**Hand-over after the visit to the provincial plant-protection service**

They want a four-rotor crop-spraying drone for their district stations, on an open tender of 500 a year. Price is scored together with upkeep, so this is a middle-priced machine, not a showpiece.

**Work.** It carries 20 L (20 kg) of spray, and weighs no more than 50 kg at take-off. It must put out at least 4 L/min over a 4 m swath. The operator wants to change droplet size in flight without changing the flow. One battery charge must cover a full tank plus two minutes of transit, seven minutes in all. With a full tank they want 40% more thrust than weight, for gusts.

**Battery.** The stations already own packs and chargers: 51.8 V, 20 Ah, 6.4 kg. The pack is 236 mm tall, with a 158 x 102 mm body and a 164 x 108 mm lid. The lid has a pocket for a catch, and a lead with an AS150U plug. Packs are swapped in the field with gloves on.

**Transport.** It rides under a pick-up's hard cover: 1.7 m long, 1.25 m wide, 0.7 m high inside. One person readies and stows it without tools.

**Surroundings.** It works in full sun, dust, and splashes of spray and rinse water from all sides. Landings are on rough field edges; reckon with three times the take-off weight on a level touchdown. They often start before sunrise, so the ground crew must see where the rotors are. It has to hold its height over the crop and notice trees ahead and behind, and the pilot wants a live view forward.

**Upkeep.** District mechanics have hex keys and spanners, but no soldering bench. They must be able to change a damaged motor on site. Any station's spare must fit any machine.

Layout, materials, processes and suppliers are all open.

# The design

**What 45 kg asks of four rotors**

I budget 22 kg dry and 42 kg full. My piece-by-piece estimate is already 24.9 kg dry, so I size for 45 kg, or 441 N.

Propellers of 888 mm leave 121 mm between the discs on each side. Each lifts 105 N at 3,000 rpm and 4 N·m, and 205 N at 4,200 rpm and 8 N·m. A motor of 100 rpm/V gives 0.095 N·m/A, so 8 N·m needs 84 A, within the controller's 85 A. Direct drive needs no gearbox.

Hover takes about 130 A at 420 N, and so about 140 A at 441 N. The pack is held to 280 A. Thrust follows power to the two-thirds, so that gives 420 x (280/130)^(2/3) = 700 N.

**Where tank and pack go**

The tank changes weight in flight, so it sits in the middle. Laying the pack on its roof would balance better, but it lifts 6.4 kg by about 150 mm, on skids only 332 mm apart, and puts it beside the filler's spills. I stand the pack upright behind the tank and put the electronics in front.

The pack pulls the balance back by roughly 6.4 x 206/45 = 29 mm. The rear rotors then carry about 53%, or 117 N each. That takes 4.45 N·m against a rating of 4.5, which is tight until the tank starts to empty. As the weight is an estimate, the windings' heat in that hover has yet to be measured.

The pack drops into a moulded chute and hangs by its lid. A thumb latch in the lid's pocket holds it down.

**Getting two metres under a pick-up cover**

Open, the rotor circles span 2.05 x 1.90 m, so the arms must fold. Folding down fails: the rear motor is 477 mm from its hinge, and the arm is only 420 mm above the ground. The arms fold along the sides instead, rear ones forward and front ones back.

There they overlap, so the frame is stepped, with the front arms 74 mm lower. Hinge pins lean 5°, so each arm's motor end rises about 35 mm as it folds, and the rear arms pass over the front ones. TPU clips hold the folded tubes.

**A hinge that does not hang on its pin**

Full thrust bends a front hinge by 205 N x 0.489 m = 100 N·m. A lever latch stops the fold but leaves that moment on the pin. Over a 16 mm tongue this means more than 6 kN.

I use a screw sleeve that wedges on a 2.5° cone formed by both hinge halves. At the pin its section is about 54 x 47 mm and sees 16 MPa. It is free of its thread after five turns, then slides back. The hinge halves are 7075.

The 40 x 37 mm carbon tube carries 80 N·m at the end of its spigot, or 48 MPa.

**Frame and legs**

Two 5 mm side rails join four milled corner blocks, with 3 mm plates above and below. A rear rotor's thrust acts 407 mm behind the rail's dowels. If the plates took nothing, two dowels 36 mm apart would each see 2.3 kN, or about 120 MPa in shear. The upper dowel sits in a slot, so hole spacing can't jam the joint.

Each skid is one bent 24 x 1.2 mm tube in 6063. A 3 g landing puts 331 N on a foot pad, 91 mm from the heel. That is 30 N·m and 65 MPa, even if the heel takes all of it.

**Droplets set by speed**

Nozzles tie droplet size to pressure and flow. Two spinning discs separate them. At 15,000 rpm a 74 mm disc's rim runs at 58 m/s. Flinging off 2.5 L/min takes 0.042 kg/s x 58 m/s x 0.037 m = 0.09 N·m, against 0.1 rated. Drag of lip seal and air comes on top and has yet to be measured; at the 4 L/min asked for, the liquid takes only 0.07.

The discs hang under the rear rotors, about 0.94 m apart, so that the downwash spreads the mist. Their stalks swing up for folding. Two bought 2.5 L/min pumps feed them through 8 mm hoses.

**Propeller blades that fold**

Blades are glass-filled PBT, which water does not soften. I estimate a pull of 3.8 kN per blade at full speed, still to be proved by spinning. A 10 mm steel bush takes it over the blade's 9 mm eye, at 42 MPa. The bush is seated in the hub below and the bar above, so the M6 screw sees no shear.

**A motor that unplugs**

Each motor is built on a flat lid over its speed controller. Three bullet pins join them as the lid goes down. Six M3 screws release the lid, and a driver passes the bell to reach them. Behind the mount, a plug inside the arm parts the whole power unit from the frame.

**Leads, boards and senses**

Pack leads run along the left rail to a distribution board in the front bay. Arm leads pass through the hinges, with a coil of slack for the fold. The arms have no fuses of their own, since a blown one would drop the craft.

Radars look ahead and behind from the cross bars, with a height radar under the rear one. The bars are turned by the legs' rake, which would tip the view up by 18°, or 3.2 m at a tree 10 m off. So the holes for the radars' brackets go level through the bars. The compass hangs under the front bar, away from the pack's leads. Flight controller, radars, camera, pumps and motor kits are bought.

**Making 500 a year**

Covers are moulded in ASA for the sun, with 2.2 mm walls and at least 1.5° of draft on the tubs' sides. The tank is rotomoulded HDPE. Plates and rails are laser-cut, which needs no press tools. Motor mounts start as an extrusion, which gives controller box, tube ring and keel in one section. The tees, at 2,000 a year, are die-cast.

**Order of assembly**

Rails, corners and plates come first, then hinges and tubes. Tubs and landing gear follow from below, then the pumps. The distribution board goes in through a hatch, and comes out the same way. Then come decks, power units, tank, blades and pack.

**Check against the brief**

- *20 L, 20 kg:* met; about 22 L to the brim by estimate.
- *50 kg at take-off:* met at an estimated 45 kg, but 3 kg over my own budget.
- *4 L/min:* met, 5 L/min from two pumps.
- *4 m swath, droplet range:* to be tested.
- *Seven minutes:* met by calculation for the pack's charge; whether the plug stays cool enough to fly them all is to be tested. With pumps and discs running, the current falls from 150 A to about 70 A as the tank empties. Five minutes at 110 A on average and two at 140 A use 14 of the 20 Ah.
- *40% spare thrust:* met by calculation, 700/441 = 1.59.
- *Their packs, gloved swap:* met for fit; gloved handling to be tested.
- *Pick-up cover:* met, about 1.45 x 1.05 x 0.6 m folded.
- *One person, no tools:* met for folding, but in a fixed order: rear arms first, and the pack's plug moved aside for the front left one. Loading by one person is to be tested; with the pack out, 18.5 kg are left to lift.
- *3 g landing:* to be tested; a touchdown on one foot is not covered, and the buyer must be asked whether rough field edges call for it.
- *Sun, dust, splashes:* to be tested. Seals and gaskets are for splashes, not for immersion.
- *Seen before sunrise:* a lamp of 0.5 W sits at each arm's end; whether the crew sees it from 30 m is to be tested.
- *Height and obstacles:* to be tested. The obstacle radars look level.
- *Forward view:* met, by a camera in the nose.
- *Motor change:* met, with hex keys and no soldering.
- *Shared spares:* met for the motor units, but missed for bare arm tubes and motor mounts. The tube's hole for the screw that pegs them together is drilled through the levelled mount. Tubes must instead come bonded to their knuckles and jig-drilled from the hinge pin; what tilt this leaves the rotors has to be worked out.
- *Middle price:* not costed.

The weak spots that stay open are these. The AS150U plug runs at its 140 A rating at take-off, and about 10 A above it when spraying starts with a full tank. Either 2.2 kg must come off, so that hover takes 130 A at 420 N, or the plug's maker must approve 150 A. A thermistor sits behind each contact of its socket, and at 80 °C the flight controller lands the craft; how much hotter the contacts themselves are by then is to be tested.

With four rotors, losing one loses the craft. So the flight controller holds it to 6 m/s, to 5 m above the ground, and inside a fence 30 m clear of crew and roads. The crew stands that far off from before the rotors start until they stop. When one rotor fails, the controller must start to brake the other three within 0.15 s, still to be proved. At full speed each holds about 0.01 kg·m² x 440 rad/s = 4.4 N·m·s, so 8 N·m from its windings and the fading drag need some 0.43 s to stop it. Thrust fades with the square of speed, so that counts as 0.12 s at full thrust. I reckon with 0.3 s in all, in which their full 615 N can add 7.4 m/s to an empty craft of 25 kg. Even if all of that went both sideways and upward, it would be down in 1.92 s, after 13.4 x 1.92 = 25.7 m. Its own reach of 1.2 m and its slide over the ground are not in that, so 30 m is not shown to be enough: the slide must be worked out, and the fence widened to suit.

Open points:

- The plug's overload, the fence's width, and the trials of the socket's 80 °C and of the rotors' braking hold up release, for safety.
- So do the jig-drilled arms, which the model doesn't have yet, or the first machines won't share spares.

design.py (build123d, millimetres) builds the pieces and their assembly, and ends with product, the parts list, where each made piece names the folder of its shop programs. Its other words: bodies: what moves as one, the first standing still; joins: how the copies of a body hold; joints: a tree, each at 0 in the pose drawn; stops: copies that meet at the end of a range; cables: drawn only; order: each copy with the way it comes from, and how far; show: about six seconds of the product at work; slings: cloth or cord fast to two bodies; limbs: a latch, tab or flap that bends as part of its piece; yearly: how many are made in a year; spec: the ratings, loads, sizes and flows of such a product; drives: what moves each axis; tools: tool points with their payload; balances: it walks, flies, swims or balances. Part 1 of 4:

FILE: design.py
"""Four-rotor 20 L crop-spraying drone: stepped frame, drop-in tank, upright battery, folding arms, two disc atomizers.

x points right, y forward (away from the battery), z up from the skids.
"""
import functools
import math
from collections import defaultdict, namedtuple

from build123d import *

# ---- Arms: motor place, angle from the cross axis, and length from the frame's face to the motor
REAR_MOTOR, REAR_ANGLE, REAR_REACH = (531, -504, 420), 42, 508
FRONT_MOTOR, FRONT_ANGLE, FRONT_REACH = (579, 504, 346), 38, 520
REAR_Z, FRONT_Z = REAR_MOTOR[2], FRONT_MOTOR[2]
TUBE_D, TUBE_BORE = 40, 37
HINGE_SKEW = 5  # an arm rises as it folds: the rear one passes over the front one
TIE_X = -275

# ---- Arm hinge, along the arm from the frame's face; the sleeve covers it
PIN_X, PIN_Y, PIN_D, PIN_LENGTH, BUSH_D = 31, 16, 6, 26, 8
PIN_SEAT = PIN_D - 0.02
LUG_R, LUG_FILLET, LUG_CLEAR, TONGUE = 6.5, 4.2, 10, 16
ROOT_RELIEF, KNUCKLE_RELIEF = 30, 20
FOLD = 180 - ROOT_RELIEF - KNUCKLE_RELIEF
REAR_FOLD = FOLD - 3  # where a rear arm lies in its clip
TAIL_D, TAIL_LENGTH, ROOT_BORE, KNUCKLE_BORE, LEAD_BORE, HINGE_WEB = 40, 35, 30, 32, 20, 13
CONE_D, CONE_ANGLE, CONE_END, TAKE_UP = 50, 2.5, 47, 4
LOCK_THREAD, LOCK_PITCH, LOCK_THREAD_START = 45, 2, 51
DRAG_RING = (42, 2.5)  # an O-ring in the thread's relief, squeezed by a quarter, keeps the sleeve from shaking loose
COLLAR_END, SPIGOT_END, PEG_X = 65, 129, 124
ROOT_SCREW_X, GRIP_D, GRIP_LENGTH = -25, ROOT_BORE + 0.7, 4
POWER_LEADS, POWER_LEAD_D, SIGNAL_LEAD_Y, SEAL_SLIT = (-4.5, 3.2), 5.5, 5.2, 0.3  # the thick leads lie far from the pin, where the fold bends them least
SLEEVE_START, SLEEVE_END, SLEEVE_D, SLEEVE_RIBS, SLEEVE_RIB, SLEEVE_RIB_END, SLEEVE_TRAVEL = 5, 72, 54, 24, 1, 47, 49
SLEEVE_THREAD_START, SLEEVE_SHOULDER = LOCK_THREAD_START + TAKE_UP, COLLAR_END + TAKE_UP
COIL_START, COIL_PITCH, COIL_R, ARM_PLUG_X, ARM_PLUG_LENGTH = 160, 66, 12, -138, 44

# ---- Frame under the covers
BLOCK_HALF, BLOCK_DEPTH, BLOCK_HEIGHT, BLOCK_CORNER_R = 26, 36, 48, 6.5
BLOCK_SCREWS = [(x, y) for x in (-10, -29) for y in (-19, 19)]
BLOCK_SCREW_HEIGHT, WING = 15, 12
PLATE, REAR_WAIST_R, FRONT_WAIST_R = 3, 4, 6  # a leg's load reaches its corner block past the plate's waist
PLATE_SETBACK = 1  # a bottom plate's back edge and waists clear its tub's leaning walls
LEAD_WAY, LEAD_WAY_D = (103, -194), 25
HATCH, TRAY_HALF, TRAY_ENDS, TRAY_SCREWS = (140, 84), 46, (166, 282), [(36, 172), (36, 274)]
RAIL_X, RAIL = 142, 5  # inner face, thickness
RAIL_SLOPE, RAIL_KNEE = 14.5, -80
REAR_WING, FRONT_WING = (-121, -82), (128, 104)  # y of the gusset's end and of the wing's end
REAR_RAIL_SCREWS, FRONT_RAIL_SCREWS = (-105, -89), (131, 112)
RAIL_DOWEL, RAIL_DOWEL_HEIGHT = (5, 16), 18  # two at each end of a rail take the frame's bending, so that the screws don't slip
RAIL_SLOT = 6  # the upper dowel's: long toward the lower one, close across
RAIL_ENDS, RAIL_BELLY = (-112, 151), [(-84, 397), (-30, 366), (60, 322)]
SPACER_D, SPACER_WALL = 30, 1.5

# ---- Covers: right half of each outline, without the two corners of the arm's face
WALL, DRAFT, FACE_HALF = 2.2, 1.5, 33
NOTCH_DRAFT = 3  # of a tub's notched walls, where the mould's halves shut on each other
INSIDE_R = 1.2  # where the walls of a moulding meet
CHIN, CHIN_HEIGHT = 40, 32
REAR_FLOOR, REAR_RIM, REAR_TOP = 388, 460, 482
FRONT_FLOOR, FRONT_RIM, FRONT_TOP = 314, 374, 397
REAR_NOSE, REAR_BACK = [(83, -330), (138, -282)], [(166, -119)]
FRONT_BACK, FRONT_NOSE = [(120, 150), (168, 124)], [(147, 250), (66, 324)]
DECK_LEAN, DECK_EDGE = 2.5, 5
WING_CREASE, WING_HEADING, WING_SLOPE = (88, -185), 32, 9.5
CANOPY, CANOPY_TOP, CANOPY_LEAN = [(56, 162), (72, 178), (72, 244), (40, 278)], 426, 16
REAR_WELLS, FRONT_WELLS = [(63, -301), (97, -248), (141, -158)], [(58, 292), (100, 175)]
WELL_D, WELL_FLOOR = 7, 3
REAR_TUB_SCREWS, FRONT_TUB_SCREWS, BRACKET_SCREW = [(55, -273), (60, -138)], [(45, 268), (100, 172)], (30, 222)
WINDOW, WINDOW_DEPTH = [(11, -12), (17, -6), (18, 0), (17, 6), (11, 12)], 8
SOCKET_AT, SOCKET_SIZE, SOCKET_FLANGE, SOCKET_SCREW_Y = (-117, -238), (18, 40), (23, 62, 5), 25
FLOOR_GROMMET, GROMMET_D, ANTENNA_AT = (0, 180), 18, (85, 236)
REAR_NOTCH, FRONT_NOTCH = (100, 162), (116, 162.3)  # rail and leads leave each tub here
CABLE_SEAL_Y, CABLE_SEAL = 149.5, 4  # closes a front notch between plates, tub and rail
SIDE_SQUEEZE, PLATE_SQUEEZE = 0.6, 0.9  # of that seal: by tub and rail, and by each plate
SEAL_UPPER, SEAL_LOWER, SEAL_SIGNAL = [(123.5, 361), (135, 361)], [(125, 330), (135, 330)], (130, 337)
SEAL_PACK_DATA = (121, 351)
DECK_SEAL, DECK_GAP = (3, 1.5), 1  # sponge tape between front tub and deck, squeezed by a third
FRONT_TUB_RIM = FRONT_RIM - DECK_GAP

# ---- Battery and its chute
BATTERY_Y, BATTERY_FOOT, BATTERY_SEAT, BATTERY_TOP = -206, 294, 487, 530
BATTERY_SIZE = (158, 102)
CHUTE_SIZE, CHUTE_BOTTOM, CHUTE_LUG, CHUTE_SCREW = (165, 109), 400, 3, (40, 62)
CHUTE_MOUTH, CHUTE_FLARE, FOOT_CHAMFER = (BATTERY_SIZE[0] + 2.5, BATTERY_SIZE[1] + 2.5), 1, 1.5  # the pack finds its way from 3.5 mm aside
BATTERY_PAD, BATTERY_PAD_Z, CHUTE_DRAFT = (40, 25, 2), 425, 0.55
LID_FACE = BATTERY_SIZE[1] / 2 + 3
LATCH_WIDTH, LATCH_THICK, LATCH_Y, LATCH_Z, LATCH_TOP, LATCH_CATCH, LATCH_UNDERCUT = 22, 2.5, LID_FACE + 1.5, 497, 517, 4, 10
LATCH_FOOT, LATCH_SCREW, LATCH_BEND = (22, 4), (6, LID_FACE + 17), 7
BATTERY_LEAD_D = 8
PLUG_DROP, PLUG_LIFT, PLUG_SWING = 80, 25, 67
PLUG_PIVOT = Axis((-188, -190, 430), (0.36, -0.2, 1))

# ---- Arm clips
CLIP_REACH, CLIP_WIDTH, CLIP_JAW, CLIP_THROAT, CLIP_SCREWS = 65, 20, 8, 35, (-11, -31)
REAR_CLIP, FRONT_CLIP = (-65, 430), (-6, 362)

# ---- Landing gear: each frame lies in one plane that leans inward
LEG_D, LEG_WALL, LEG_BEND = 24, 1.2, 53  # the tightest bend that the tube bears
SKID_X, SKID_Z, LEG_LEAN, LEG_RAKE = 166, 17, 8, 17.8
HEEL, TOE, FOOT_RUN, ARCH_RUN, ARCH_RISE = -381, 332, 132, 90, 96
SOCKET_HEAD, SOCKET_CUP, SOCKET_NECK, SOCKET_FLOOR, SOCKET_LENGTH, SOCKET_BOLT, SOCKET_SCREW_R = 37, 29, 22, 21, 56, 42, 10
BAR_D, BAR_WALL, REAR_BAR_Z, FRONT_BAR_Z = 20, 1.5, 232, 160
CRUSH_SLEEVE_D = 6
TEE_LENGTH, TEE_WALL, TEE_REACH, TEE_STOP, TEE_BOLT, TEE_LEG_BOLT, TEE_FLAT = 50, 3, 38, 15, 24, 17, 15
PAD_LENGTH, PAD_RIBS, PAD_OFFSET = 34, 4, 91
SHEET, SHEET_R = 2, 2
RADAR_SIZE, RADAR_Z, RADAR_BOLT_X, RADAR_BOLT_Z = (60, 66, 20), 21, 35, 42
RADAR_BRACKET = (80, 49, 19, 33)  # bracket: width, above and below the bar, foot
HEIGHT_RADAR_SIZE, HEIGHT_RADAR_SCREW_X = (60, 24, 10), 22
COMPASS_SIZE = (54, 18, 9)
PUMP_PLATE_Y, PUMP_PLATE_WIDTH, PUMP_Z, PUMP_FOOT, PUMP_SCREW_X, PUMP_BOLT_X = 204, 84, (186, 248), 31, 34, 20
METER_Z, METER_PORT, METER_SCREW = 217, 12, 26
REAR_HOSE_CLIP, FRONT_HOSE_CLIP, HOSE_DROP = (125, -136), (66, 191), 6.5  # a clip under each tub carries an atomizer's hose

# ---- Tank and filler
TANK_WALL, TANK_R = 3, 8
TANK_TOP, TANK_HALF, TANK_REAR, TANK_FRONT, TANK_DRAFT = 510, 158, -116, 147, 3
TANK_ROOF_X, TANK_ROOF_SLOPE = 114, 47
TANK_BOTTOM, WELL_HALF, WELL_REAR, WELL_FRONT, WELL_FLARE = 98, 97, -108, 131, 4.2
FILLER_AT, NECK_THREAD, NECK_PITCH, NECK_LEDGE, NECK_TOP, NECK_MOUTH = (73, 6), 110, 5, 526, 557, 95
NECK_SEAT, NECK_ROOT, NECK_RELIEF = 101, 103.5, 8
MOUND_R, MOUND_FOOT = (60, 76), 466
CAP_D, CAP_RIM, CAP_SKIRT, CAP_TOP, CAP_WALL, CAP_RIBS, VENT_D = 117, 1.5, 529, 562, 3, 12, 10
CAP_THREAD_START = NECK_TOP - 12  # the cap is off in under two and a half turns
CAP_SEAL = (NECK_MOUTH + 7, NECK_THREAD + 0.1, 2.5)
STRAP, STRAP_WIDTH, STRAP_REACH, STRAP_RING, STRAP_BORE, STRAP_EYE = 2, 14, 66, NECK_THREAD + 9, NECK_ROOT + 0.5, 26
TANK_SCREWS, TANK_SCREW_Z = (18, 58), 389
TANK_GAP, TANK_BUSH_D, TANK_SLEEVE_D = 3, 14, 8  # rubber bushes in the rails take up the moulding's scatter and growth
OUTLET_Y, OUTLET_PORT_X, LEVEL_Y, PORT_D = 60, 9, -20, 20

# ---- Motor mount, from where the motor's axis meets the tube's
MOUNT_START, MOUNT_END = -84, 52
MOUNT_HALF, MOUNT_BOX, MOUNT_NECK, LID_Z = 28, 21, 16, 43
GASKET, GASKET_SQUEEZED = 0.5, 0.4  # under the hood
LID_GASKET, LAND_HEIGHT, LAND_WIDTH = 2, 1.3, 5  # the lid is screwed onto six lands; sponge seals the rim between them, squeezed by a third
MOUNT_TOP = LID_Z
MOUNT_RIM = MOUNT_TOP - LAND_HEIGHT
MOUNT_RING, MOUNT_BORE, MOUNT_FLAT, KEEL_HALF, KEEL_Z = 23, 40.1, 24.5, 12, -32
KEEL_NOTCH, SIDE_RELIEFS = (-42, -30), [(-40, -16), (23, 38)]
KEEL_POCKET, KEEL_FLOOR = (-26, 47, 9), -22.5
POCKET_WALL, POCKET_FLOOR, POCKET_BOSS = 2.5, 23, 5
LID, LID_SCREW_X, LID_SCREW_Y, LID_WINDOW = 3, (47.5, -49), 23.5, (-80.5, -58.5, 17)
HOOD_END, HOOD_SCREW_X, HOOD_FLANGE, HOOD_TOP = -55, -69, 3, 58
SLIT, CROSS_CUT_X, CROSS_CUT_TOP, CLAMP_X, CLAMP_PITCH, CLAMP_Z = 3, -36, -6, -62, 26, -27.5
SIDE_SCREWS, LENS_SCREW_X, BUMPER_X = (-4, 11), MOUNT_END - 7, -66
LEAD_X, LEAD_HOLE, DRAIN_X, DRAIN_D = 20.5, 20, 25, 7
PHASES, PHASE_D = [(-33, 15), (-36, 0), (-33, -15)], 7
BULLET_D, BULLET_SOCKET, BULLET_NECK, BULLET_CUP = 4, 11, 5.2, 3  # gold-plated motor connectors
CARRIER_START, CARRIER_END, CARRIER_WALL, LAMP_SCREW = -12, MOUNT_END - 12, 6, 11.5
LENS_D, LENS_HEIGHT, LENS_TAB, LENS_RINGS = 42, 17, 34, (4, 8)

# ---- Motor: heights above the tube's axis
BASE_Z = LID_Z + LID
HOOD_Z = BASE_Z + GASKET_SQUEEZED
BELL_D, BELL_RIM, BELL_WEB, BELL_TOP, COVER = 100, 53, 83, 89, 1.5
PILOT_D, PILOT_TOP = 22, BELL_TOP + 4  # centres cover and propeller on the bell
BASE_D, BASE_FLANGE, TOWER_D, BASE_SCREW_R = 54, 6, 36, 22
SHAFT_D, BEARING, BEARING_GAP = 12, (12, 28, 8), 14
SHAFT_SEAT, BEARING_SEAT, BELL_BORE = SHAFT_D + 0.008, BEARING[1] - 0.01, SHAFT_D - 0.02  # k6 and M7 for 6001 bearings
STATOR_D, STATOR_Z, STATOR_STACK, SLOTS, POLES, RING_D = 88, 57, 20, 36, 42, 97.5
VENTS, VENT_WIDTH, VENT_DEPTH, VENT_WINDOW = 14, 10, 3, (30, 40)
UPPER_BEARING_Z = BASE_Z + BEARING[2] + BEARING_GAP

# ---- Propeller
PIVOT_X, HUB_Z, HUB_PLATE, HUB_PAD, HUB_HALF, HUB_SCREW, HUB_WAIST = 35, BELL_TOP + COVER, 7, 11, 12, (9, 13), 9
ROOT_D, ROOT_THICK, BLADE_WASHER, BLADE_WASHER_BORE, BAR_THICK, BAR_WAIST = 32, 9, 1, 10.3, 5, 7
BAR_BOSS, BAR_BOSS_D, BAR_RIB = 3.5, 13, 8
BLADE_BUSH, BLADE_BUSH_D, BLADE_BORE, BLADE_PLAY = 16, 10, 10.1, 0.3  # the bush sits in hub and bar, so the screw feels no shear
FRICTION_RING, FRICTION_GROOVE = (14, 2), (3, 1.3)  # an O-ring in the hub, squeezed by a fifth, gives the pivot its friction
FORK_GAP = ROOT_THICK + 2 * BLADE_WASHER + BLADE_PLAY
BUSH_SEAT = (BLADE_BUSH - FORK_GAP) / 2
BAR_Z = HUB_Z + HUB_PAD + FORK_GAP
BLADE_Z = BAR_Z - BLADE_WASHER - ROOT_THICK / 2
BLADE_FOLD = 104
GATE_FLAT, ROOT_WEB, ROOT_POCKETS, ROOT_POCKET = 0.5, 3, 10, [(9.7, -2.2, 1), (12.8, -3.2, 1), (12.8, 3.2, 1), (9.7, 2.2, 1)]
BLADE_EDGE, SHANK_EDGES, SHANK_DRAFT = 0.9, {9: 5.2, 16: 4.8, 23: 3.6, 40: 1.4}, 2  # by span: the edges thicken into a flat shank, which leads the pull round the eye
ROOT_PARTING, ROOT_CORED_D = -max(SHANK_EDGES.values()) / 2, 28
# Span from the pivot, leading edge, trailing edge, twist, thickness, rise. So thick, and in PBT, which water does not soften, a blade flutters only above 5,000 rpm
BLADE_ROWS = [(9, 12.8, -12.8, 0, 5.2, 0), (16, 15.4, -15.4, 1.5, 5.2, 0), (23, 16.6, -16.6, 3, 5.6, 0), (40, 21, -20.5, 11, 5.7, 0), (66, 28, -27, 17, 5.7, 0),
              (98, 31, -32, 19, 5.7, -0.5), (135, 28, -31, 17, 5.7, -1), (180, 24, -27, 14, 5.7, -1), (230, 21, -23, 12, 5.6, -0.5), (285, 18, -20, 10, 4.9, 0), (340, 15, -17, 8.5, 4, 1),
              (380, 11, -14, 7.5, 3, 2), (400, 8, -12, 7, 2.4, 2.5), (409, 5, -11, 7, 2, 3)]

# ---- Spray stalk from its pivot, and atomizer from the top of its can
STALK_Y, STALK_Z, STALK_FOLD = 20, -55, 90
CLEVIS_LENGTH, CLEVIS_R, CLEVIS_PLATE, STALK_FLAT, FRICTION_WASHER = 46, 16, 6, 16, 1.6
THRUST_BUSH_FLATS, THRUST_BUSH_LENGTH = 13, 14
DISC_SPRING = (6.2, 18, 0.8)  # two, nested and pressed half flat, keep 1,000 N on the friction washers; drawn flat
LEAD_PLUG_X = 10
STALK_D, STALK_SOCKET, ROD_D, ROD_BORE, ROD_TOP, ROD_SCREW_Z, STALK_LEAD_Z = 23, 87, 18, 15, -57, -78, -29
ATOMIZER_Z, CAN_D, CAN_BORE, CAN_LENGTH, CAN_SCREW_R = -200, 44, 30, 24, 18.5
CAP_FLANGE, CAP_BOSS, CAP_HEIGHT, CAP_SEAT, BODY_END, INLET_Z, INLET_FLAT = 6, 24, 22, 11, -44, -34, 20.5
SMALL_BEARING, FEED_R, SHROUD_SCREW_R = (5, 11, 5), 12, 14
LIP_SEAL, WAVE_WASHER, FEED_TUBE = (5, 10, 4), (8.6, 10.8, 0.8), (3.4, 4, 15)
LOWER_BEARING_Z, WINDING_Z, WINDING_LENGTH, MAGNET_D = BODY_END + LIP_SEAL[2] + 1, -21.5, 18, 16
FEED_MOUTH, SHROUD_COLLAR = BODY_END - 11, 11  # the liquid leaves outside a collar that rings the disc's hub
CAP_LEAD_TILT, CAP_LEAD_LENGTH, CAP_SPOT_FACE = 28, 15, (6, 4)  # the lead's way from the stalk to the winding
DRIVER_D, DRIVER_LENGTH, DRIVER_Z = 14.6, 60, ATOMIZER_Z + 40  # the motor's driver is bedded in neutral silicone in the stalk's tube
CAN_GROOVE_Z, BODY_GROOVE_Z = -4, -33
SHROUD_TOP, SHROUD_D, SHROUD_DEPTH = 76, 90, 11
DISC_D, DISC_HUB, DISC_Z, DISC_VANES, DISC_FLAT = 74, -53, -61, 12, 1.5  # the vanes run below the shroud's rim

# ---- Electronics
BOARD = 1.6
POWER_BOARD, POWER_BOARD_Y, POWER_BOARD_SCREW, STANDOFF = (112, 76), 222, (51, 33), 6
ARM_TERMINAL_X, ARM_TERMINAL_Y, ARM_TERMINAL_HEIGHT = 45, {"plus": 7.5, "minus": 22}, 7
BATTERY_LUGS, BATTERY_LUG_HEIGHT = {"plus": (-4, -27), "minus": (-26, -27)}, 14
PRESS_PINS, PRESS_PITCH, PRESS_HOLE = 6, 2.54, 1.5  # a square of press-fit pins under each of the pack's terminals
SIGNAL_SOCKETS = {"rear left": (-30, 13), "front left": (-30, 30), "rear right": (30, 13), "front right": (30, 30), "radio": (-16, 30), "spray controller": (16, 30),
                  "flight controller": (0, 30), "rear radar": (30, -29), "front radar": (16, -29), "pump 1": (14, -10), "pump 2": (-14, -10)}
SIGNAL_SOCKET_HEIGHT = 12
ESC_POWER, ESC_SIGNAL, ESC_LAMP, LAMP_FEED = (17, 4.1), (25, 5), (25, -5), (-3.5, 2.5)
ESC_OUTLINE = [(-81, 17), (-40, 17), (-40, 24), (41, 24), (41, 17), (48, 17)]
ESC_Z, ESC_SCREW_X, ESC_SCREW_Y, ESC_BOSS_D, ESC_WIRE_HOLE = POCKET_FLOOR + 2, (-44.5, 16.5), 13, 7, 4.4
ESC_PAD, ESC_PAD_X, LAMP_D, WIRE_PITCH = (40, 44, 2.5), -9, 32, 3.2
CONTROLLER_Y, CONTROLLER_SCREW, GPS_Y, BOX_AT = 205, (39, 16), 260, (84, 213)
CAMERA_Y, STATUS_Y = 302, -302

PITCH = {2.5: 0.45, 3: 0.5, 4: 0.7, 5: 0.8, 6: 1}
CLEAR = {2.5: 2.9, 3: 3.4, 4: 4.5, 5: 5.5, 6: 6.6}
X, Y, Z = Vector(1, 0, 0), Vector(0, 1, 0), Vector(0, 0, 1)
CUT, COMMON = Mode.SUBTRACT, Mode.INTERSECT


# ======================================================================================== Features
def sin(degrees):
    return math.sin(math.radians(degrees))


def cos(degrees):
    return math.cos(math.radians(degrees))


def tan(degrees):
    return math.tan(math.radians(degrees))


def around(radius, count, start=0):
    return [(radius * cos(start + k * 360 / count), radius * sin(start + k * 360 / count)) for k in range(count)]


def both_sides(points):
    return [(side * x, y) for x, y in points for side in (1, -1)]


def four(x, y):
    return both_sides([(x, y), (x, -y)])


def mirrored(half):
    """A whole outline from its right half."""
    return [*half, *[(-p[0], *p[1:]) for p in reversed(half)]]


def outline(points):
    """A sketch through corners (x, y) or (x, y, radius)."""
    with BuildSketch() as sketch:
        Polygon(*[p[:2] for p in points], align=None)
        for x, y, *radius in points:
            if radius:
                fillet(sketch.vertices().sort_by_distance((x, y, 0))[0], radius[0])
    return sketch.sketch


def rectangle(x0, x1, y0, y1, radius=0):
    return [(x, y, radius) if radius else (x, y) for x, y in ((x0, y0), (x1, y0), (x1, y1), (x0, y1))]


def centred(width, depth, radius=0, at=(0, 0)):
    return rectangle(at[0] - width / 2, at[0] + width / 2, at[1] - depth / 2, at[1] + depth / 2, radius)


def pad(shape, start, end, plane=Plane.XY, mode=Mode.ADD, taper=0):
    """Extrudes an outline between two heights over a plane; with taper it narrows by that draft."""
    sketch = outline(shape) if isinstance(shape, list) else shape
    if taper:
        step = abs(end - start) * tan(taper)
        far = [(*corner, *[r - step for r in old[2:]]) for corner, old in zip(inset([p[:2] for p in shape], lambda normal: step), shape)]
        loft([plane.offset(start) * sketch, plane.offset(end) * outline(far)], ruled=True, mode=mode)
    else:
        extrude(plane.offset(start) * sketch, amount=end - start, dir=plane.z_dir, mode=mode)


def facing(origin, way, x_way=None):
    return Location(Plane(origin, x_dir=x_way, z_dir=way))


def rod(diameter, start, end, at=(0, 0), plane=Plane.XY, mode=Mode.ADD, end_diameter=None):
    """A cylinder or cone between two heights over a plane."""
    place = Plane(plane.from_local_coords((*at, start)), x_dir=plane.x_dir, z_dir=plane.z_dir * math.copysign(1, end - start))
    with Locations(place):
        if end_diameter:
            Cone(diameter / 2, end_diameter / 2, abs(end - start), align=(Align.CENTER, Align.CENTER, Align.MIN), mode=mode)
        else:
            Cylinder(diameter / 2, abs(end - start), align=(Align.CENTER, Align.CENTER, Align.MIN), mode=mode)


def turned(profile, axis=Axis.Z, mode=Mode.ADD):
    """Revolves a profile of (radius, length) corners about z or x."""
    plane = Plane.XZ if axis == Axis.Z else Plane((0, 0, 0), x_dir=(0, 0, 1), z_dir=(0, 1, 0))
    revolve(plane * outline(profile), axis, mode=mode)


def revolved(profile):
    with BuildPart() as piece:
        turned(profile)
    return piece.part


def ring(bore, outside, start, end):
    return rectangle(bore / 2, outside / 2, start, end)


SIDE = Plane.YZ  # sketch in y and z, heights along x
FACE = Plane.XZ  # sketch in x and z, heights along -y

Drilling = namedtuple("Drilling", "at along d depth kind", defaults=["plain"])  # kind: plain, ream, tap or blind tap


def drill(holes):
    """Plain and tapped holes; a blind thread has three pitches of core hole below it."""
    cutters = []
    for hole in holes:
        plane = Plane(hole.at, z_dir=hole.along)
        cutters.append(Solid.make_cylinder(hole.d / 2, hole.depth, plane))
        if hole.kind == "blind tap":
            cutters.append(Solid.make_cylinder((hole.d - PITCH[hole.d]) / 2, 3 * PITCH[hole.d], plane.offset(hole.depth)))
    add(cutters, mode=CUT)


def down(points, z, d, depth, kind="plain"):
    return [Drilling((x, y, z), (0, 0, -1), d, depth, kind) for x, y in points]


def inset(points, by):
    """An anticlockwise outline with each edge moved in by by(its outward normal)."""
    lines = []
    for a, b in zip(points, points[1:] + points[:1]):
        normal = Vector(b[1] - a[1], a[0] - b[0]).normalized()
        lines.append((normal.X, normal.Y, normal.dot(Vector(a)) - by(normal)))
    return [((c * e - b * f) / (a * e - b * d), (a * f - c * d) / (a * e - b * d)) for (a, b, c), (d, e, f) in zip(lines[-1:] + lines[:-1], lines)]


def faceted(levels):
    """A solid of flat facets through outlines at rising heights: [(z, outline), ...]."""
    rings = [[Vector(x, y, z) for x, y in points] for z, points in levels]
    facets = [rings[0][::-1], rings[-1]]
    for low, high in zip(rings, rings[1:]):
        facets += [[low[k - 1], low[k], high[k], high[k - 1]] for k in range(len(low))]
    return Solid(Shell([Face(Wire.make_polygon(corners)) for corners in facets]))


def creases(room, mouth):
    """The edges at which a room's faces meet at an angle, but for those of its mouth at that height."""
    normals = defaultdict(list)
    for face in room.faces():
        for edge in face.edges():
            normals[edge].append(face.normal_at(edge @ 0.5))
    return [edge for edge, sides in normals.items() if sides[0].get_angle(sides[-1]) > 3 and abs(edge.center().Z - mouth) > 0.01]


def strip(path, thickness, radius):
    """The section of a bent strip: its middle line through the corners of path, with that inside radius."""
    sides = []
    for side in (1, -1):
        corners = []
        for k, point in enumerate(map(Vector, path)):
            before = (point - Vector(path[k - 1])).normalized() if k else None
            after = (Vector(path[k + 1]) - point).normalized() if k + 1 < len(path) else None
            one, two = before or after, after or before
            corner = point + Z.cross(one + two) * (side * thickness / 2 / (1 + one.dot(two)))
            turn = one.cross(two).Z * side
            corners.append((corner.X, corner.Y) if abs(turn) < 1e-9 else (corner.X, corner.Y, radius + thickness * (turn < 0)))
        sides.append(corners)
    return sides[0] + sides[1][::-1]


def point(place, x=0, y=0, z=0):
    return (place * Pos(x, y, z)).position


def way(place, direction):
    return point(place, *direction) - place.position


# ======================================================================================== Layout
Arm = namedtuple("Arm", "name rear mount corner hinge side spin turn")


def arm(name, rear, right, spin):
    """One arm's frames. side: where stalk or bumper stands, opposite the fold; turn: 1 if the rotor runs anticlockwise."""
    (x, y, z), angle, reach = (REAR_MOTOR, -REAR_ANGLE, REAR_REACH) if rear else (FRONT_MOTOR, FRONT_ANGLE, FRONT_REACH)
    mount = Location((x if right else -x, y, z), (0, 0, angle if right else 180 - angle))
    flipped = rear != right
    corner = mount * Pos(-reach, 0, 0) * Rot(180 * flipped, 0, 0)
    skew = -HINGE_SKEW if flipped else HINGE_SKEW
    return Arm(name, rear, mount, corner, corner * Rot(skew, 0, 0), 1 if flipped else -1, spin, 1 if flipped else -1)


ARMS = [arm("rear right", True, True, 97), arm("rear left", True, False, 90), arm("front right", False, True, 97), arm("front left", False, False, 77)]
REAR_RIGHT, REAR_LEFT, FRONT_RIGHT, FRONT_LEFT = ARMS


def plan(arm, *points):
    """Points of a corner block, seen from above; +y is the side to which the arm folds."""
    return [tuple(point(arm.corner, x, y))[:2] for x, y in points]


def shoulder_z(y):
    """The slope on which the tank lies."""
    return REAR_Z + BLOCK_HEIGHT / 2 - (y - RAIL_KNEE) * tan(RAIL_SLOPE)


def frame_z(rear, top):
    """The outer face of a top or bottom plate."""
    return (REAR_Z if rear else FRONT_Z) + (BLOCK_HEIGHT / 2 + PLATE) * (1 if top else -1)


def gear_plane(side):
    """A landing frame's place: x out of its plane, y forward, z up the lean."""
    return Location((side * SKID_X, 0, SKID_Z), (0, -side * LEG_LEAN, 0))


def leg_point(rear, z):
    """The leg's middle line at a height, in the landing frame's plane."""
    rise = (z - SKID_Z) / cos(LEG_LEAN)
    return (HEEL + rise * tan(LEG_RAKE) if rear else TOE - rise * tan(LEG_RAKE), rise)


def leg_place(side, rear, z):
    """On a leg at a height: z up the leg, x out of the frame's plane; a front leg's is turned round."""
    return gear_plane(side) * Pos(0, *leg_point(rear, z)) * Rot(0, 0, 0 if rear else 180) * Rot(-LEG_RAKE, 0, 0)


def leg_top(rear):
    return tuple(leg_place(1, rear, frame_z(rear, False)).position)[:2]


def leg_screws(rear):
    x, y = leg_top(rear)
    return both_sides([(x + u, y + v) for u, v in around(SOCKET_SCREW_R, 4)])


def bar_place(rear):
    """A cross bar's middle: z along the legs, seen from the side; the front one's is turned round."""
    at = leg_place(1, rear, REAR_BAR_Z if rear else FRONT_BAR_Z).position
    return Pos(0, at.Y, at.Z) * Rot(0, 0, 0 if rear else 180) * Rot(-BAR_RAKE, 0, 0)


def radar_place(rear):
    """A cross bar's middle with z upright, so that the radar on it looks level."""
    return bar_place(rear) * Rot(BAR_RAKE, 0, 0)


def bar_half(rear):
    """From the middle of a cross bar to a leg's axis."""
    return leg_place(1, rear, REAR_BAR_Z if rear else FRONT_BAR_Z).position.X


BAR_RAKE = math.degrees(math.atan(tan(LEG_RAKE) / cos(LEG_LEAN)))
TEE_LEAN = math.degrees(math.asin(sin(LEG_LEAN) * cos(LEG_RAKE)))


# ======================================================================================== Frame
def block_point(rear, x, y):
    """A point (x, y) beside the right rail, in the corner block's own coordinates."""
    corner = (REAR_RIGHT if rear else FRONT_RIGHT).corner
    return tuple(point(corner.inverse(), x, y, corner.position.Z))[:2]


def block_outline(rear):
    gusset, end = REAR_WING if rear else FRONT_WING
    inner, angle = RAIL_X + RAIL, REAR_ANGLE if rear else FRONT_ANGLE
    tip = block_point(rear, inner, end)
    root = (-BLOCK_DEPTH, tip[1] + (tip[0] + BLOCK_DEPTH) / tan(angle), BLOCK_CORNER_R)
    return [(0, -BLOCK_HALF), (0, BLOCK_HALF), (-10, BLOCK_HALF, 8), (*block_point(rear, inner + WING, gusset), 8), (*block_point(rear, inner + WING, end), 3), tip, root,
            (-BLOCK_DEPTH, -BLOCK_HALF, 3)]


def block_holes(rear):
    half = BLOCK_HEIGHT / 2
    holes = [Drilling((x, y, s * half), (0, 0, -s), 4, 9, "blind tap") for x, y in BLOCK_SCREWS for s in (1, -1)]
    holes += [Drilling((ROOT_SCREW_X, 0, s * half), (0, 0, -s), CLEAR[5], 6) for s in (1, -1)]
    if rear:  # room under the deck's screw
        holes += [Drilling((*block_point(rear, *REAR_WELLS[-1]), s * half), (0, 0, -s), CLEAR[3], 1.5) for s in (1, -1)]
    return holes + wing_holes(rear)


def wing_holes(rear):
    """The rail's four screws, and its two dowels between them."""
    angle, ys = (REAR_ANGLE, REAR_RAIL_SCREWS) if rear else (FRONT_ANGLE, FRONT_RAIL_SCREWS)
    rows = [*[(y, BLOCK_SCREW_HEIGHT, 5, WING + 5, "tap") for y in ys], (sum(ys) / 2, RAIL_DOWEL_HEIGHT, RAIL_DOWEL[0] - 0.02, WING, "ream")]
    return [Drilling((*block_point(rear, RAIL_X + RAIL, y), s * z), (cos(angle), sin(angle), 0), *size) for y, z, *size in rows for s in (1, -1)]


def corner_block(rear):
    """Takes a hinge root, both plates and the rail; turned over, it serves the other side."""
    with BuildPart() as block:
        pad(block_outline(rear), -BLOCK_HEIGHT / 2, BLOCK_HEIGHT / 2)
        rod(TAIL_D, 0, -BLOCK_DEPTH - 8, plane=SIDE, mode=CUT)
        rod(TAIL_D + 1, 0, -0.5, plane=SIDE, mode=CUT, end_diameter=TAIL_D)
        drill(block_holes(rear))
    return block.part


def make_rear_corner():
    return corner_block(True)


def make_front_corner():
    return corner_block(False)


def plate_outline(rear, top):
    setback = 0 if top else PLATE_SETBACK
    if rear:
        nose = [(76, -310, 6), (129, -272, 6)] if top else [(113, -286, 6), (129, -272, 6)]
        block = plan(REAR_RIGHT, (-14 - setback, -BLOCK_HALF), (0, -BLOCK_HALF), (0, BLOCK_HALF), (-30, BLOCK_HALF))
        return mirrored([*nose, (*block[0], REAR_WAIST_R), block[1], block[2], (*block[3], 3), *([] if top else [(REAR_NOTCH[0], block[3][1] - setback)])])
    nose = [(141, 249, 6), (83, 302, 6)] if top else [(140, 240, 6), (94, 281, 6)]
    block = plan(FRONT_RIGHT, (-10, BLOCK_HALF), (0, BLOCK_HALF), (0, -BLOCK_HALF), (-15 - setback, -BLOCK_HALF))
    inner, outer = FRONT_NOTCH  # a tab roofs and floors each notch of the tub
    tab = [(inner + 0.3, 156 + setback, 2), (inner + 0.3, 148, 1), (outer - 0.3, 125, 1), (outer - 0.3, 133, 2)]
    return mirrored([*tab, (*block[0], 3), block[1], block[2], (*block[3], FRONT_WAIST_R), *nose])


def plate_windows(rear, top):
    """The rear plates pass the battery; the power board lifts out through the front top plate's hatch."""
    if rear:
        return [centred(CHUTE_SIZE[0] + 0.8, CHUTE_SIZE[1] + 0.8, 4, (0, BATTERY_Y))]
    if top:
        return [centred(*HATCH, 4, (0, POWER_BOARD_Y))]
    return [centred(88, 46, 10, (0, 188)), centred(76, 38, 10, (0, 251)), *[centred(32, 30, 10, at) for at in both_sides([(80, 234)])]]


def chute_screws():
    return [(x, BATTERY_Y + y) for x, y in four(*CHUTE_SCREW)]


def board_screws():
    return [(x, POWER_BOARD_Y + y) for x, y in four(*POWER_BOARD_SCREW)]


def controller_screws():
    return [(x, CONTROLLER_Y + y) for x, y in four(*CONTROLLER_SCREW)]


def plate_holes(rear, top):
    right = REAR_RIGHT if rear else FRONT_RIGHT
    tapped = {(True, True): both_sides([*REAR_WELLS, (LATCH_SCREW[0], BATTERY_Y + LATCH_SCREW[1])]) + chute_screws(), (True, False): both_sides(REAR_TUB_SCREWS),
              (False, True): both_sides([*FRONT_WELLS, *TRAY_SCREWS]), (False, False): both_sides([*FRONT_TUB_SCREWS, BRACKET_SCREW]) + board_screws()}[rear, top]
    return (down(both_sides(plan(right, *BLOCK_SCREWS)) + leg_screws(rear), PLATE, CLEAR[4], PLATE)
            + down(both_sides(plan(right, (ROOT_SCREW_X, 0))), PLATE, CLEAR[5], PLATE) + down(tapped, PLATE, 3, PLATE, "tap")
            + down(both_sides([LEAD_WAY] if rear and top else []), PLATE, LEAD_WAY_D, PLATE))


def frame_plate(rear, top):
    with BuildPart() as plate:
        pad(plate_outline(rear, top), 0, PLATE)
        for window in plate_windows(rear, top):
            pad(window, 0, PLATE, mode=CUT)
        drill(plate_holes(rear, top))
    return plate.part


def make_rear_top_plate():
    return frame_plate(True, True)


def make_rear_bottom_plate():
    return frame_plate(True, False)


def make_front_top_plate():
    return frame_plate(False, True)


def make_front_bottom_plate():
    return frame_plate(False, False)


def tray_outline():
    return rectangle(-TRAY_HALF, TRAY_HALF, *TRAY_ENDS, 6)


def tray_windows():
    return [centred(60, 44, 8, (0, CONTROLLER_Y + 2)), *[centred(14, 30, 5, at) for at in both_sides([(32, 249)])]]


def tray_holes():
    return down(both_sides(TRAY_SCREWS), PLATE, CLEAR[3], PLATE) + down(controller_screws(), PLATE, 3, PLATE, "tap")


def make_avionics_tray():
    """Bridges the hatch with flight controller and satellite receiver; leads rise beside it."""
    with BuildPart() as tray:
        pad(tray_outline(), 0, PLATE)
        for window in tray_windows():
            pad(window, 0, PLATE, mode=CUT)
        drill(tray_holes())
    return tray.part


def rail_outline():
    (rear, front), half, step = RAIL_ENDS, BLOCK_HEIGHT / 2, FRONT_WING[1]
    return [(rear, RAIL_BELLY[0][1], 2), *[(y, z, 20) for y, z in RAIL_BELLY], (front, RAIL_BELLY[-1][1], 1), (front, FRONT_Z + half, 1),
            (step + 12, FRONT_Z + half, 4), (step + 6, shoulder_z(step + 6), 4), (RAIL_KNEE, REAR_Z + half), (rear, REAR_Z + half, 2)]


def rail_screws():
    return [(y, z + s * BLOCK_SCREW_HEIGHT) for ys, z in ((REAR_RAIL_SCREWS, REAR_Z), (FRONT_RAIL_SCREWS, FRONT_Z)) for y in ys for s in (1, -1)]


def rail_dowels():
    return [(sum(ys) / 2, z + s * RAIL_DOWEL_HEIGHT) for ys, z in ((REAR_RAIL_SCREWS, REAR_Z), (FRONT_RAIL_SCREWS, FRONT_Z)) for s in (1, -1)]


def clip_screws():
    return [(y, z + s * offset) for (y, z), s in ((REAR_CLIP, 1), (FRONT_CLIP, -1)) for offset in CLIP_SCREWS]


def rail_holes():
    rows = [(rail_screws(), (CLEAR[5], RAIL)), (rail_dowels()[1::2], (RAIL_DOWEL[0], RAIL, "ream")), (clip_screws(), (4, RAIL, "tap")),
            ([(y, TANK_SCREW_Z) for y in TANK_SCREWS], (TANK_BUSH_D, RAIL))]
    return [Drilling((RAIL, y, z), (-1, 0, 0), *size) for points, size in rows for y, z in points]


def rail_slot(at):
    with BuildSketch() as slot:
        with Locations(at):
            SlotOverall(RAIL_SLOT, RAIL_DOWEL[0], rotation=90)
    return slot.sketch


def rail_slots():
    return [rail_slot(at) for at in rail_dowels()[::2]]


def make_side_rail():
    """At each end one dowel locates it in a reamed hole, and the other clocks it in a slot."""
    with BuildPart() as rail:
        pad(rail_outline(), 0, RAIL, SIDE)
        for slot in rail_slots():
            pad(slot, 0, RAIL, SIDE, CUT)
        drill(rail_holes())
    return rail.part


def make_leg_spacer():
    with BuildPart() as spacer:
        turned(ring(SPACER_D - 2 * SPACER_WALL, SPACER_D, 0, BLOCK_HEIGHT))
    return spacer.part


def chute_core():
    """Flared at the corners, where the pack's feet come in; between them the rim stays whole as the lid's seat."""
    width, depth = CHUTE_MOUTH
    with BuildPart() as core:
        pad(centred(width, depth, 4), BATTERY_SEAT, CHUTE_BOTTOM, taper=CHUTE_DRAFT)
        for at in four(width / 2 + CHUTE_FLARE - 18, depth / 2 + CHUTE_FLARE - 17):
            pad(centred(36, 34, 5, at), BATTERY_SEAT, BATTERY_SEAT - 5, taper=15)
    return core.part


def make_battery_chute():
    """Guides the pack and carries it by its lid; two foam pads keep it from rattling, and the latch from lifting."""
    seat = frame_z(True, True)
    with BuildPart() as chute:
        pad(centred(*CHUTE_SIZE, 5), seat, BATTERY_SEAT, taper=0.6)
        pad(centred(*CHUTE_SIZE, 5), seat, CHUTE_BOTTOM, taper=0.6)
        for x, y in four(*CHUTE_SCREW):
            pad(centred(14, 17, 4, (x, y - math.copysign(2.5, y))), seat, seat + CHUTE_LUG, taper=1)
        add(chute_core(), mode=CUT)
        drill(down(four(*CHUTE_SCREW), seat + CHUTE_LUG, CLEAR[3], CHUTE_LUG))
    return chute.part


def latch_holes():
    return down(both_sides([LATCH_SCREW]), frame_z(True, True) + LATCH_FOOT[1], CLEAR[3], LATCH_FOOT[1])


def latch_blank():
    """A foot, a springy arm, a hook with a 25 degree lead-in and an undercut, and a thumb's tab."""
    (length, thick), seat, back, tip = LATCH_FOOT, frame_z(True, True), LATCH_Y + LATCH_THICK, LID_FACE - LATCH_CATCH
    reach = LATCH_Y - tip
    section = [(LATCH_Y, seat), (LATCH_Y + length, seat), (LATCH_Y + length, seat + thick, 1), (back, seat + thick, 2.5), (back, LATCH_TOP - 8, 4), (back + 7, LATCH_TOP - 2, 1),
               (back + 5.3, LATCH_TOP, 1), (LATCH_Y, LATCH_TOP - 7, 4), (tip, LATCH_Z + 1, 0.5), (tip, LATCH_Z, 0.3), (LATCH_Y, LATCH_Z + reach * tan(LATCH_UNDERCUT), 0.5)]
    with BuildPart() as latch:
        extrude(SIDE * outline(section), amount=LATCH_WIDTH / 2, dir=X, taper=0.6)
        mirror(about=SIDE)
    return latch.part


def make_battery_latch():
    """Snaps into the pocket of the pack's lid; a thumb bends it toward the tank to free the pack."""
    with BuildPart() as latch:
        add(latch_blank())
        drill(latch_holes())
    return latch.part


def clip_holes():
    return [Drilling((5 - CLIP_REACH, 0, z), (-1, 0, 0), CLEAR[4], 5) for z in CLIP_SCREWS]


def clip_access():
    """Lets a key through the jaws to the upper screw."""
    return Drilling((0, 0, CLIP_SCREWS[0]), (-1, 0, 0), 8.5, 30)


def clip_blank():
    """Jaws of 72 Shore D TPU with flared lips, on two struts and a foot."""
    bore, foot, half, draft = TUBE_D + 1.2, 5 - CLIP_REACH, CLIP_WIDTH / 2, 0.7
    lean = 2 * half * tan(draft)
    with BuildPart() as clip:
        rod(bore + 2 * CLIP_JAW, 0, half, plane=FACE, end_diameter=bore + 2 * CLIP_JAW - lean)
        pad(rectangle(-CLIP_REACH, foot, -37, 2), 0, half, FACE, taper=draft)
        for low, high in ((-4, 11), (-23.5, -19.5)):
            pad([(foot - 1, low), (-15, high), (-17, high + 4.5), (foot - 1, low + 4.5)], 0, half, FACE, taper=draft)
        rod(bore, 0, half, plane=FACE, mode=CUT, end_diameter=bore + lean)
        pad([(0, 0), (22, -44), (44, 0), (22, 44)], 0, half, FACE, CUT, -draft)
        for s in (1, -1):
            pad([(8, s * 19.2), (13.5, s * CLIP_THROAT / 2), (29, s * 22), (27.5, s * 27), (16.5, s * 24.5), (10, s * 26.5)][::s], 0, half, FACE, taper=draft)
        mirror(about=FACE)
    return clip.part


def make_arm_clip():
    """Holds a folded arm: the tube spreads each jaw by 2.5 mm to get out."""
    with BuildPart() as clip:
        add(clip_blank())
        drill([*clip_holes(), clip_access()])
    return clip.part


# ======================================================================================== Covers
def cover_outline(rear):
    if rear:
        return mirrored([*REAR_NOSE, *plan(REAR_RIGHT, (0, -FACE_HALF), (0, FACE_HALF)), *REAR_BACK])
    return mirrored([*FRONT_BACK, *plan(FRONT_RIGHT, (0, FACE_HALF), (0, -FACE_HALF)), *FRONT_NOSE])


def tub_body(rear, wall=0.0):
    """A tub's outside or, with a wall, the room in it. The nose and its cheeks are undercut to a chin."""
    floor, rim = (REAR_FLOOR, REAR_RIM) if rear else (FRONT_FLOOR, FRONT_TUB_RIM)
    knee, nose = floor + CHIN_HEIGHT, -Y if rear else Y
    arms = [way(owner.corner, X) for owner in ARMS if owner.rear == rear]

    def level(z):
        def by(normal):
            slope = CHIN / CHIN_HEIGHT * normal.dot(nose) ** 5 * (normal.dot(nose) > 0.7)
            notched = abs(normal.Y) > cos(30) or any(normal.dot(along) > cos(1) for along in arms)  # nose, back and the arms' faces
            return (rim - z) * tan(NOTCH_DRAFT if notched else DRAFT) + max(knee - z, 0) * slope + wall * (math.hypot(1, slope) if z < knee else 1)
        return z, inset(cover_outline(rear), by)
    return faceted([level(floor + wall), level(knee + wall / 2), level(rim + wall)])


def window_cut(rear):
    nose, rim = (REAR_NOSE[0][1], REAR_RIM) if rear else (FRONT_NOSE[-1][1], FRONT_RIM)
    pad([(x, rim + z) for x, z in mirrored(WINDOW)], -nose - 10, -nose + 10, FACE, CUT)


@functools.cache
def tub_skin(rear):
    """All that the tub's cavity forms: its outside, less the openings for the leg sockets."""
    with BuildPart() as skin:
        add(tub_body(rear))
        floor, rim = (REAR_FLOOR, REAR_RIM) if rear else (FRONT_FLOOR, FRONT_TUB_RIM)
        waists = both_sides(plan(REAR_RIGHT if rear else FRONT_RIGHT, (0, -FACE_HALF)))
        fillet([edge for edge in creases(skin.part, rim) if any(edge.distance_to((*at, rim)) < 0.01 for at in waists)], INSIDE_R)
        for at in both_sides([leg_top(rear)]):
            rod(SOCKET_HEAD + 7, floor, frame_z(rear, False), at, mode=CUT, end_diameter=SOCKET_HEAD + 6)
    return skin.part

def tub(rear):
    floor, rim = (REAR_FLOOR, REAR_RIM) if rear else (FRONT_FLOOR, FRONT_TUB_RIM)
    screws, seat = both_sides(REAR_TUB_SCREWS if rear else [*FRONT_TUB_SCREWS, BRACKET_SCREW]), frame_z(rear, False)
    back, (inner, outer) = REAR_BACK[0][1] if rear else FRONT_BACK[0][1], REAR_NOTCH if rear else FRONT_NOTCH
    with BuildPart() as room:
        add(tub_body(rear, WALL))
        fillet(creases(room.part, rim + WALL), INSIDE_R)
    with BuildPart() as shell:
        add(tub_skin(rear))
        add(room.part, mode=CUT)
        for at in screws:
            rod(8, floor + 1, seat, at, end_diameter=7.6)
        for owner in ARMS[:2] if rear else ARMS[2:]:  # the corner blocks look through the wall
            half, low = BLOCK_HALF + 0.4, seat - 0.4 - owner.mount.position.Z
            pad([(-half, low), (half, low), (half + 1, 42), (-half - 1, 42)], -7, 1, Plane(Pos(owner.corner.position) * Rot(owner.mount.orientation) * SIDE.location), CUT)
        for s in (1, -1):
            pad([(s * inner, seat), (s * outer, seat), (s * (outer + 0.6), rim + 1), (s * (inner - 0.6), rim + 1)], -back + (7 if rear else 27), -back - (1 if rear else 7), FACE, CUT)
        if rear:
            pad(centred(BATTERY_SIZE[0] + 6, BATTERY_SIZE[1] + 6, 5, (0, BATTERY_Y)), floor, floor + WALL, mode=CUT)
        else:
            drill(down([FLOOR_GROMMET], floor + WALL, GROMMET_D, WALL) + down(both_sides([ANTENNA_AT]), floor + WALL, CLEAR[6], WALL))
        window_cut(rear)
        drill(down(screws, seat, CLEAR[3], seat - floor))
    return shell.part


def make_rear_tub():
    return tub(True)


def make_front_tub():
    return tub(False)


def cable_seal_outline():
    """Seen from behind; larger all round than its gap."""
    inner, outer, half = FRONT_NOTCH[0] - SIDE_SQUEEZE, RAIL_X + SIDE_SQUEEZE, BLOCK_HEIGHT / 2 + PLATE_SQUEEZE
    return [(inner, FRONT_Z - half), (outer, FRONT_Z - half), (outer, FRONT_Z + half), (inner - 0.5, FRONT_Z + half)]


def cable_seal_holes(upper_d):
    """Above, the pack's leads and its data lead on the left or two signal leads on the right; below, a rear arm's three."""
    signals = [SEAL_SIGNAL, SEAL_PACK_DATA] if upper_d == BATTERY_LEAD_D else [SEAL_SIGNAL]
    return [*[slit_hole((x, z), upper_d, (x, z + 12)) for x, z in SEAL_UPPER], *[slit_hole((x, z), POWER_LEAD_D, (x, z - 12)) for x, z in SEAL_LOWER],
            *[slit_hole((x, z), 3, (FRONT_NOTCH[0] - 2, z)) for x, z in signals]]


def cable_seal(upper_d):
    with BuildPart() as seal:
        pad(cable_seal_outline(), 0, CABLE_SEAL)
        for hole in cable_seal_holes(upper_d):
            pad(hole, 0, CABLE_SEAL, mode=CUT)
    return seal.part


def make_left_cable_seal():
    return cable_seal(BATTERY_LEAD_D)


def make_right_cable_seal():
    return cable_seal(3)


def make_deck_seal():
    """Stuck under the deck's rim; it lies on the tub and on the top plate, and its ends meet the window."""
    width, thickness = DECK_SEAL
    with BuildPart() as tape:
        pad(cover_outline(False), FRONT_TUB_RIM, FRONT_TUB_RIM + thickness)
        pad(inset(cover_outline(False), lambda normal: width), FRONT_TUB_RIM, FRONT_TUB_RIM + thickness, mode=CUT)
        window_cut(False)
    return tape.part


def deck_body(rear, wall=0.0):
    """A deck's outside or the room under it. The rear one's wings fall toward the arms; the front one has a canopy."""
    rim, top = (REAR_RIM, REAR_TOP) if rear else (FRONT_RIM, FRONT_TOP)
    levels = [(rim - wall, wall), (rim + 2, wall + 0.03), (top - DECK_EDGE - wall / 2, DECK_LEAN + wall), (top - wall, DECK_LEAN + DECK_EDGE + wall / 2)]
    with BuildPart() as body:
        add(faceted([(z, inset(cover_outline(rear), lambda normal: by)) for z, by in levels]))
        if rear:
            for s in (1, -1):
                normal = (s * cos(WING_HEADING) * sin(WING_SLOPE), sin(WING_HEADING) * sin(WING_SLOPE), cos(WING_SLOPE))
                split(bisect_by=Plane((s * WING_CREASE[0], WING_CREASE[1], top), z_dir=normal).offset(-wall), keep=Keep.BOTTOM)
        else:
            add(faceted([(z, inset(mirrored(CANOPY), lambda normal: by + wall)) for z, by in ((top - 3, 0), (CANOPY_TOP - wall, CANOPY_LEAN - wall / 2))]))
        if wall:
            fillet(creases(body.part, rim - wall), INSIDE_R)
        elif not rear:  # the canopy's foot
            fillet([edge for face in body.faces() for foot in face.inner_wires() for edge in foot.edges()], INSIDE_R)
        if rear:  # a level seat for the battery's socket
            width, length, _ = SOCKET_FLANGE
            pad(centred(width + 2 - 2 * wall, length + 2 - 2 * wall, 11 - wall, SOCKET_AT), top - 10, top - wall, taper=3)
    return body.part


@functools.cache
def deck_skin(rear):
    """All that the deck's cavity forms: its outside, less the screw wells."""
    with BuildPart() as skin:
        add(deck_body(rear))
        for at in both_sides(REAR_WELLS if rear else FRONT_WELLS):
            rod(WELL_D + 4, frame_z(rear, True), (REAR_RIM if rear else FRONT_RIM) + 1, at, end_diameter=WELL_D + 4.4)
            rod(WELL_D, frame_z(rear, True) + WELL_FLOOR, REAR_TOP if rear else FRONT_TOP, at, mode=CUT, end_diameter=WELL_D + 0.8)
    return skin.part


def socket_screws():
    return [(SOCKET_AT[0], SOCKET_AT[1] + s * SOCKET_SCREW_Y) for s in (1, -1)]


def deck(rear):
    wells, seat = both_sides(REAR_WELLS if rear else FRONT_WELLS), frame_z(rear, True)
    with BuildPart() as room:
        add(deck_body(rear, WALL))
        for at in wells:
            rod(WELL_D + 3.6, seat, REAR_TOP if rear else FRONT_TOP, at, mode=CUT, end_diameter=WELL_D + 4.6)
    with BuildPart() as shell:
        add(deck_skin(rear))
        add(room.part, mode=CUT)
        if rear:
            for owner in ARMS[:2]:  # tongues close the wall above the corner blocks
                pad(rectangle(-WALL, -0.3, -BLOCK_HALF - 0.3, BLOCK_HALF + 0.3), REAR_RIM + 0.5 - REAR_Z, seat + 0.5 - REAR_Z,
                    Plane(Pos(owner.corner.position) * Rot(owner.mount.orientation)), taper=1)
            pad(centred(CHUTE_SIZE[0] + 1, CHUTE_SIZE[1] + 1, 5, (0, BATTERY_Y)), REAR_RIM + 8, REAR_TOP, mode=CUT)
            pad(centred(LATCH_WIDTH + 2, 24, 1, (0, BATTERY_Y + LID_FACE)), REAR_RIM + 8, REAR_TOP, mode=CUT)
            pad(centred(*SOCKET_SIZE, 8, SOCKET_AT), REAR_RIM + 8, REAR_TOP, mode=CUT)
            drill(down(socket_screws(), REAR_TOP, CLEAR[3], WALL))
        window_cut(rear)
        drill(down(wells, seat + WELL_FLOOR, CLEAR[3], WELL_FLOOR))
    return shell.part


def make_rear_deck():
    return deck(True)


def make_front_deck():
    return deck(False)


def window_skin():
    with BuildPart() as window:
        pad(inset(mirrored(WINDOW), lambda normal: 0.02), -WINDOW_DEPTH, 2, taper=0.5)
    return window.part


def make_window():
    """A clear cup between tub and deck: the status lamp shines through the rear one, the camera looks through the front one."""
    with BuildPart() as room:
        pad(inset(mirrored(WINDOW), lambda normal: 2), -WINDOW_DEPTH, 0, taper=1)
        fillet(creases(room.part, -WINDOW_DEPTH), INSIDE_R)
    with BuildPart() as window:
        add(window_skin())
        add(room.part, mode=CUT)
    return window.part


# ======================================================================================== Landing gear
def gear_path():
    """A landing frame's corners in its plane, from the rear socket to the front one."""
    tops = [Vector(leg_point(rear, frame_z(rear, False))) - Vector(s * sin(LEG_RAKE), cos(LEG_RAKE)) * SOCKET_FLOOR for rear, s in ((True, 1), (False, -1))]
    return [tuple(tops[0])[:2], (HEEL, 0), (HEEL + FOOT_RUN, 0), (HEEL + FOOT_RUN + ARCH_RUN, ARCH_RISE),
            (TOE - FOOT_RUN - ARCH_RUN, ARCH_RISE), (TOE - FOOT_RUN, 0), (TOE, 0), tuple(tops[1])[:2]]


def gear_holes():
    holes = []
    for rear, bar_z in ((True, REAR_BAR_Z), (False, FRONT_BAR_Z)):
        top, tee = (gear_plane(1).inverse() * leg_place(1, rear, z) for z in (frame_z(rear, False), bar_z))
        holes += [Drilling(tuple(point(place, 0, -LEG_D / 2, z)), tuple(way(place, Y)), d, LEG_D) for place, z, d in ((top, -SOCKET_BOLT, CLEAR[4]), (tee, TEE_LEG_BOLT, 5.2))]
    return holes


def make_landing_frame():
    with BuildPart() as frame:
        with BuildLine(SIDE) as line:
            FilletPolyline(*gear_path(), radius=LEG_BEND)
        path = line.wire()
        with BuildSketch(Plane(path @ 0, z_dir=path % 0)):
            Circle(LEG_D / 2)
            Circle(LEG_D / 2 - LEG_WALL, mode=CUT)
        sweep(path=path)
        drill(gear_holes())
    return frame.part


def socket_level(hand):
    """The frame plate's underside, as a socket sees it."""
    place = leg_place(hand, True, frame_z(True, False))
    return place.inverse() * Pos(place.position)


SOCKET_PROFILE = [(0, 7), (SOCKET_HEAD / 2, 7), (SOCKET_HEAD / 2, -SOCKET_NECK + 4), (SOCKET_CUP / 2, -SOCKET_NECK), (SOCKET_CUP / 2, -SOCKET_LENGTH + 1),
                  (SOCKET_CUP / 2 - 1, -SOCKET_LENGTH), (LEG_D / 2 + 0.6, -SOCKET_LENGTH), (LEG_D / 2 + 0.1, -SOCKET_LENGTH + 0.5), (LEG_D / 2 + 0.1, -SOCKET_FLOOR), (0, -SOCKET_FLOOR)]


def socket_holes(hand):
    level = socket_level(hand)
    return [*[Drilling(tuple(point(level, x, y)), tuple(way(level, -Z)), 4, 8.5, "blind tap") for x, y in around(SOCKET_SCREW_R, 4)],
            Drilling((0, -SOCKET_CUP / 2, -SOCKET_BOLT), (0, 1, 0), CLEAR[4], SOCKET_CUP)]


def leg_socket(hand):
    with BuildPart() as socket:
        turned(SOCKET_PROFILE)
        split(bisect_by=Plane(socket_level(hand)), keep=Keep.BOTTOM)
        drill(socket_holes(hand))
    return socket.part


def make_right_leg_socket():
    return leg_socket(1)


def make_left_leg_socket():
    return leg_socket(-1)


def bar_end(rear):
    return bar_half(rear) - TEE_STOP - 0.5


def bar_sleeves(rear):
    """Where a bracket's bolts cross a bar, each in a crush sleeve."""
    rows = [(RADAR_BOLT_X, way(Rot(BAR_RAKE, 0, 0), Y)), *[(PUMP_BOLT_X, way(bar_place(False).inverse(), Z))] * (not rear)]
    return [Drilling(tuple(X * s * x - along * BAR_D / 2), tuple(along), CRUSH_SLEEVE_D + 0.1, BAR_D) for x, along in rows for s in (1, -1)]


def bar_holes(rear):
    return [*[Drilling((s * (bar_half(rear) - TEE_BOLT), -BAR_D / 2, 0), (0, 1, 0), CLEAR[4], BAR_D) for s in (1, -1)], *bar_sleeves(rear)]


def cross_bar(rear):
    with BuildPart() as bar:
        turned(ring(BAR_D - 2 * BAR_WALL, BAR_D, -bar_end(rear), bar_end(rear)), Axis.X)
        drill(bar_holes(rear))
    return bar.part


def make_rear_cross_bar():
    return cross_bar(True)


def make_front_cross_bar():
    return cross_bar(False)
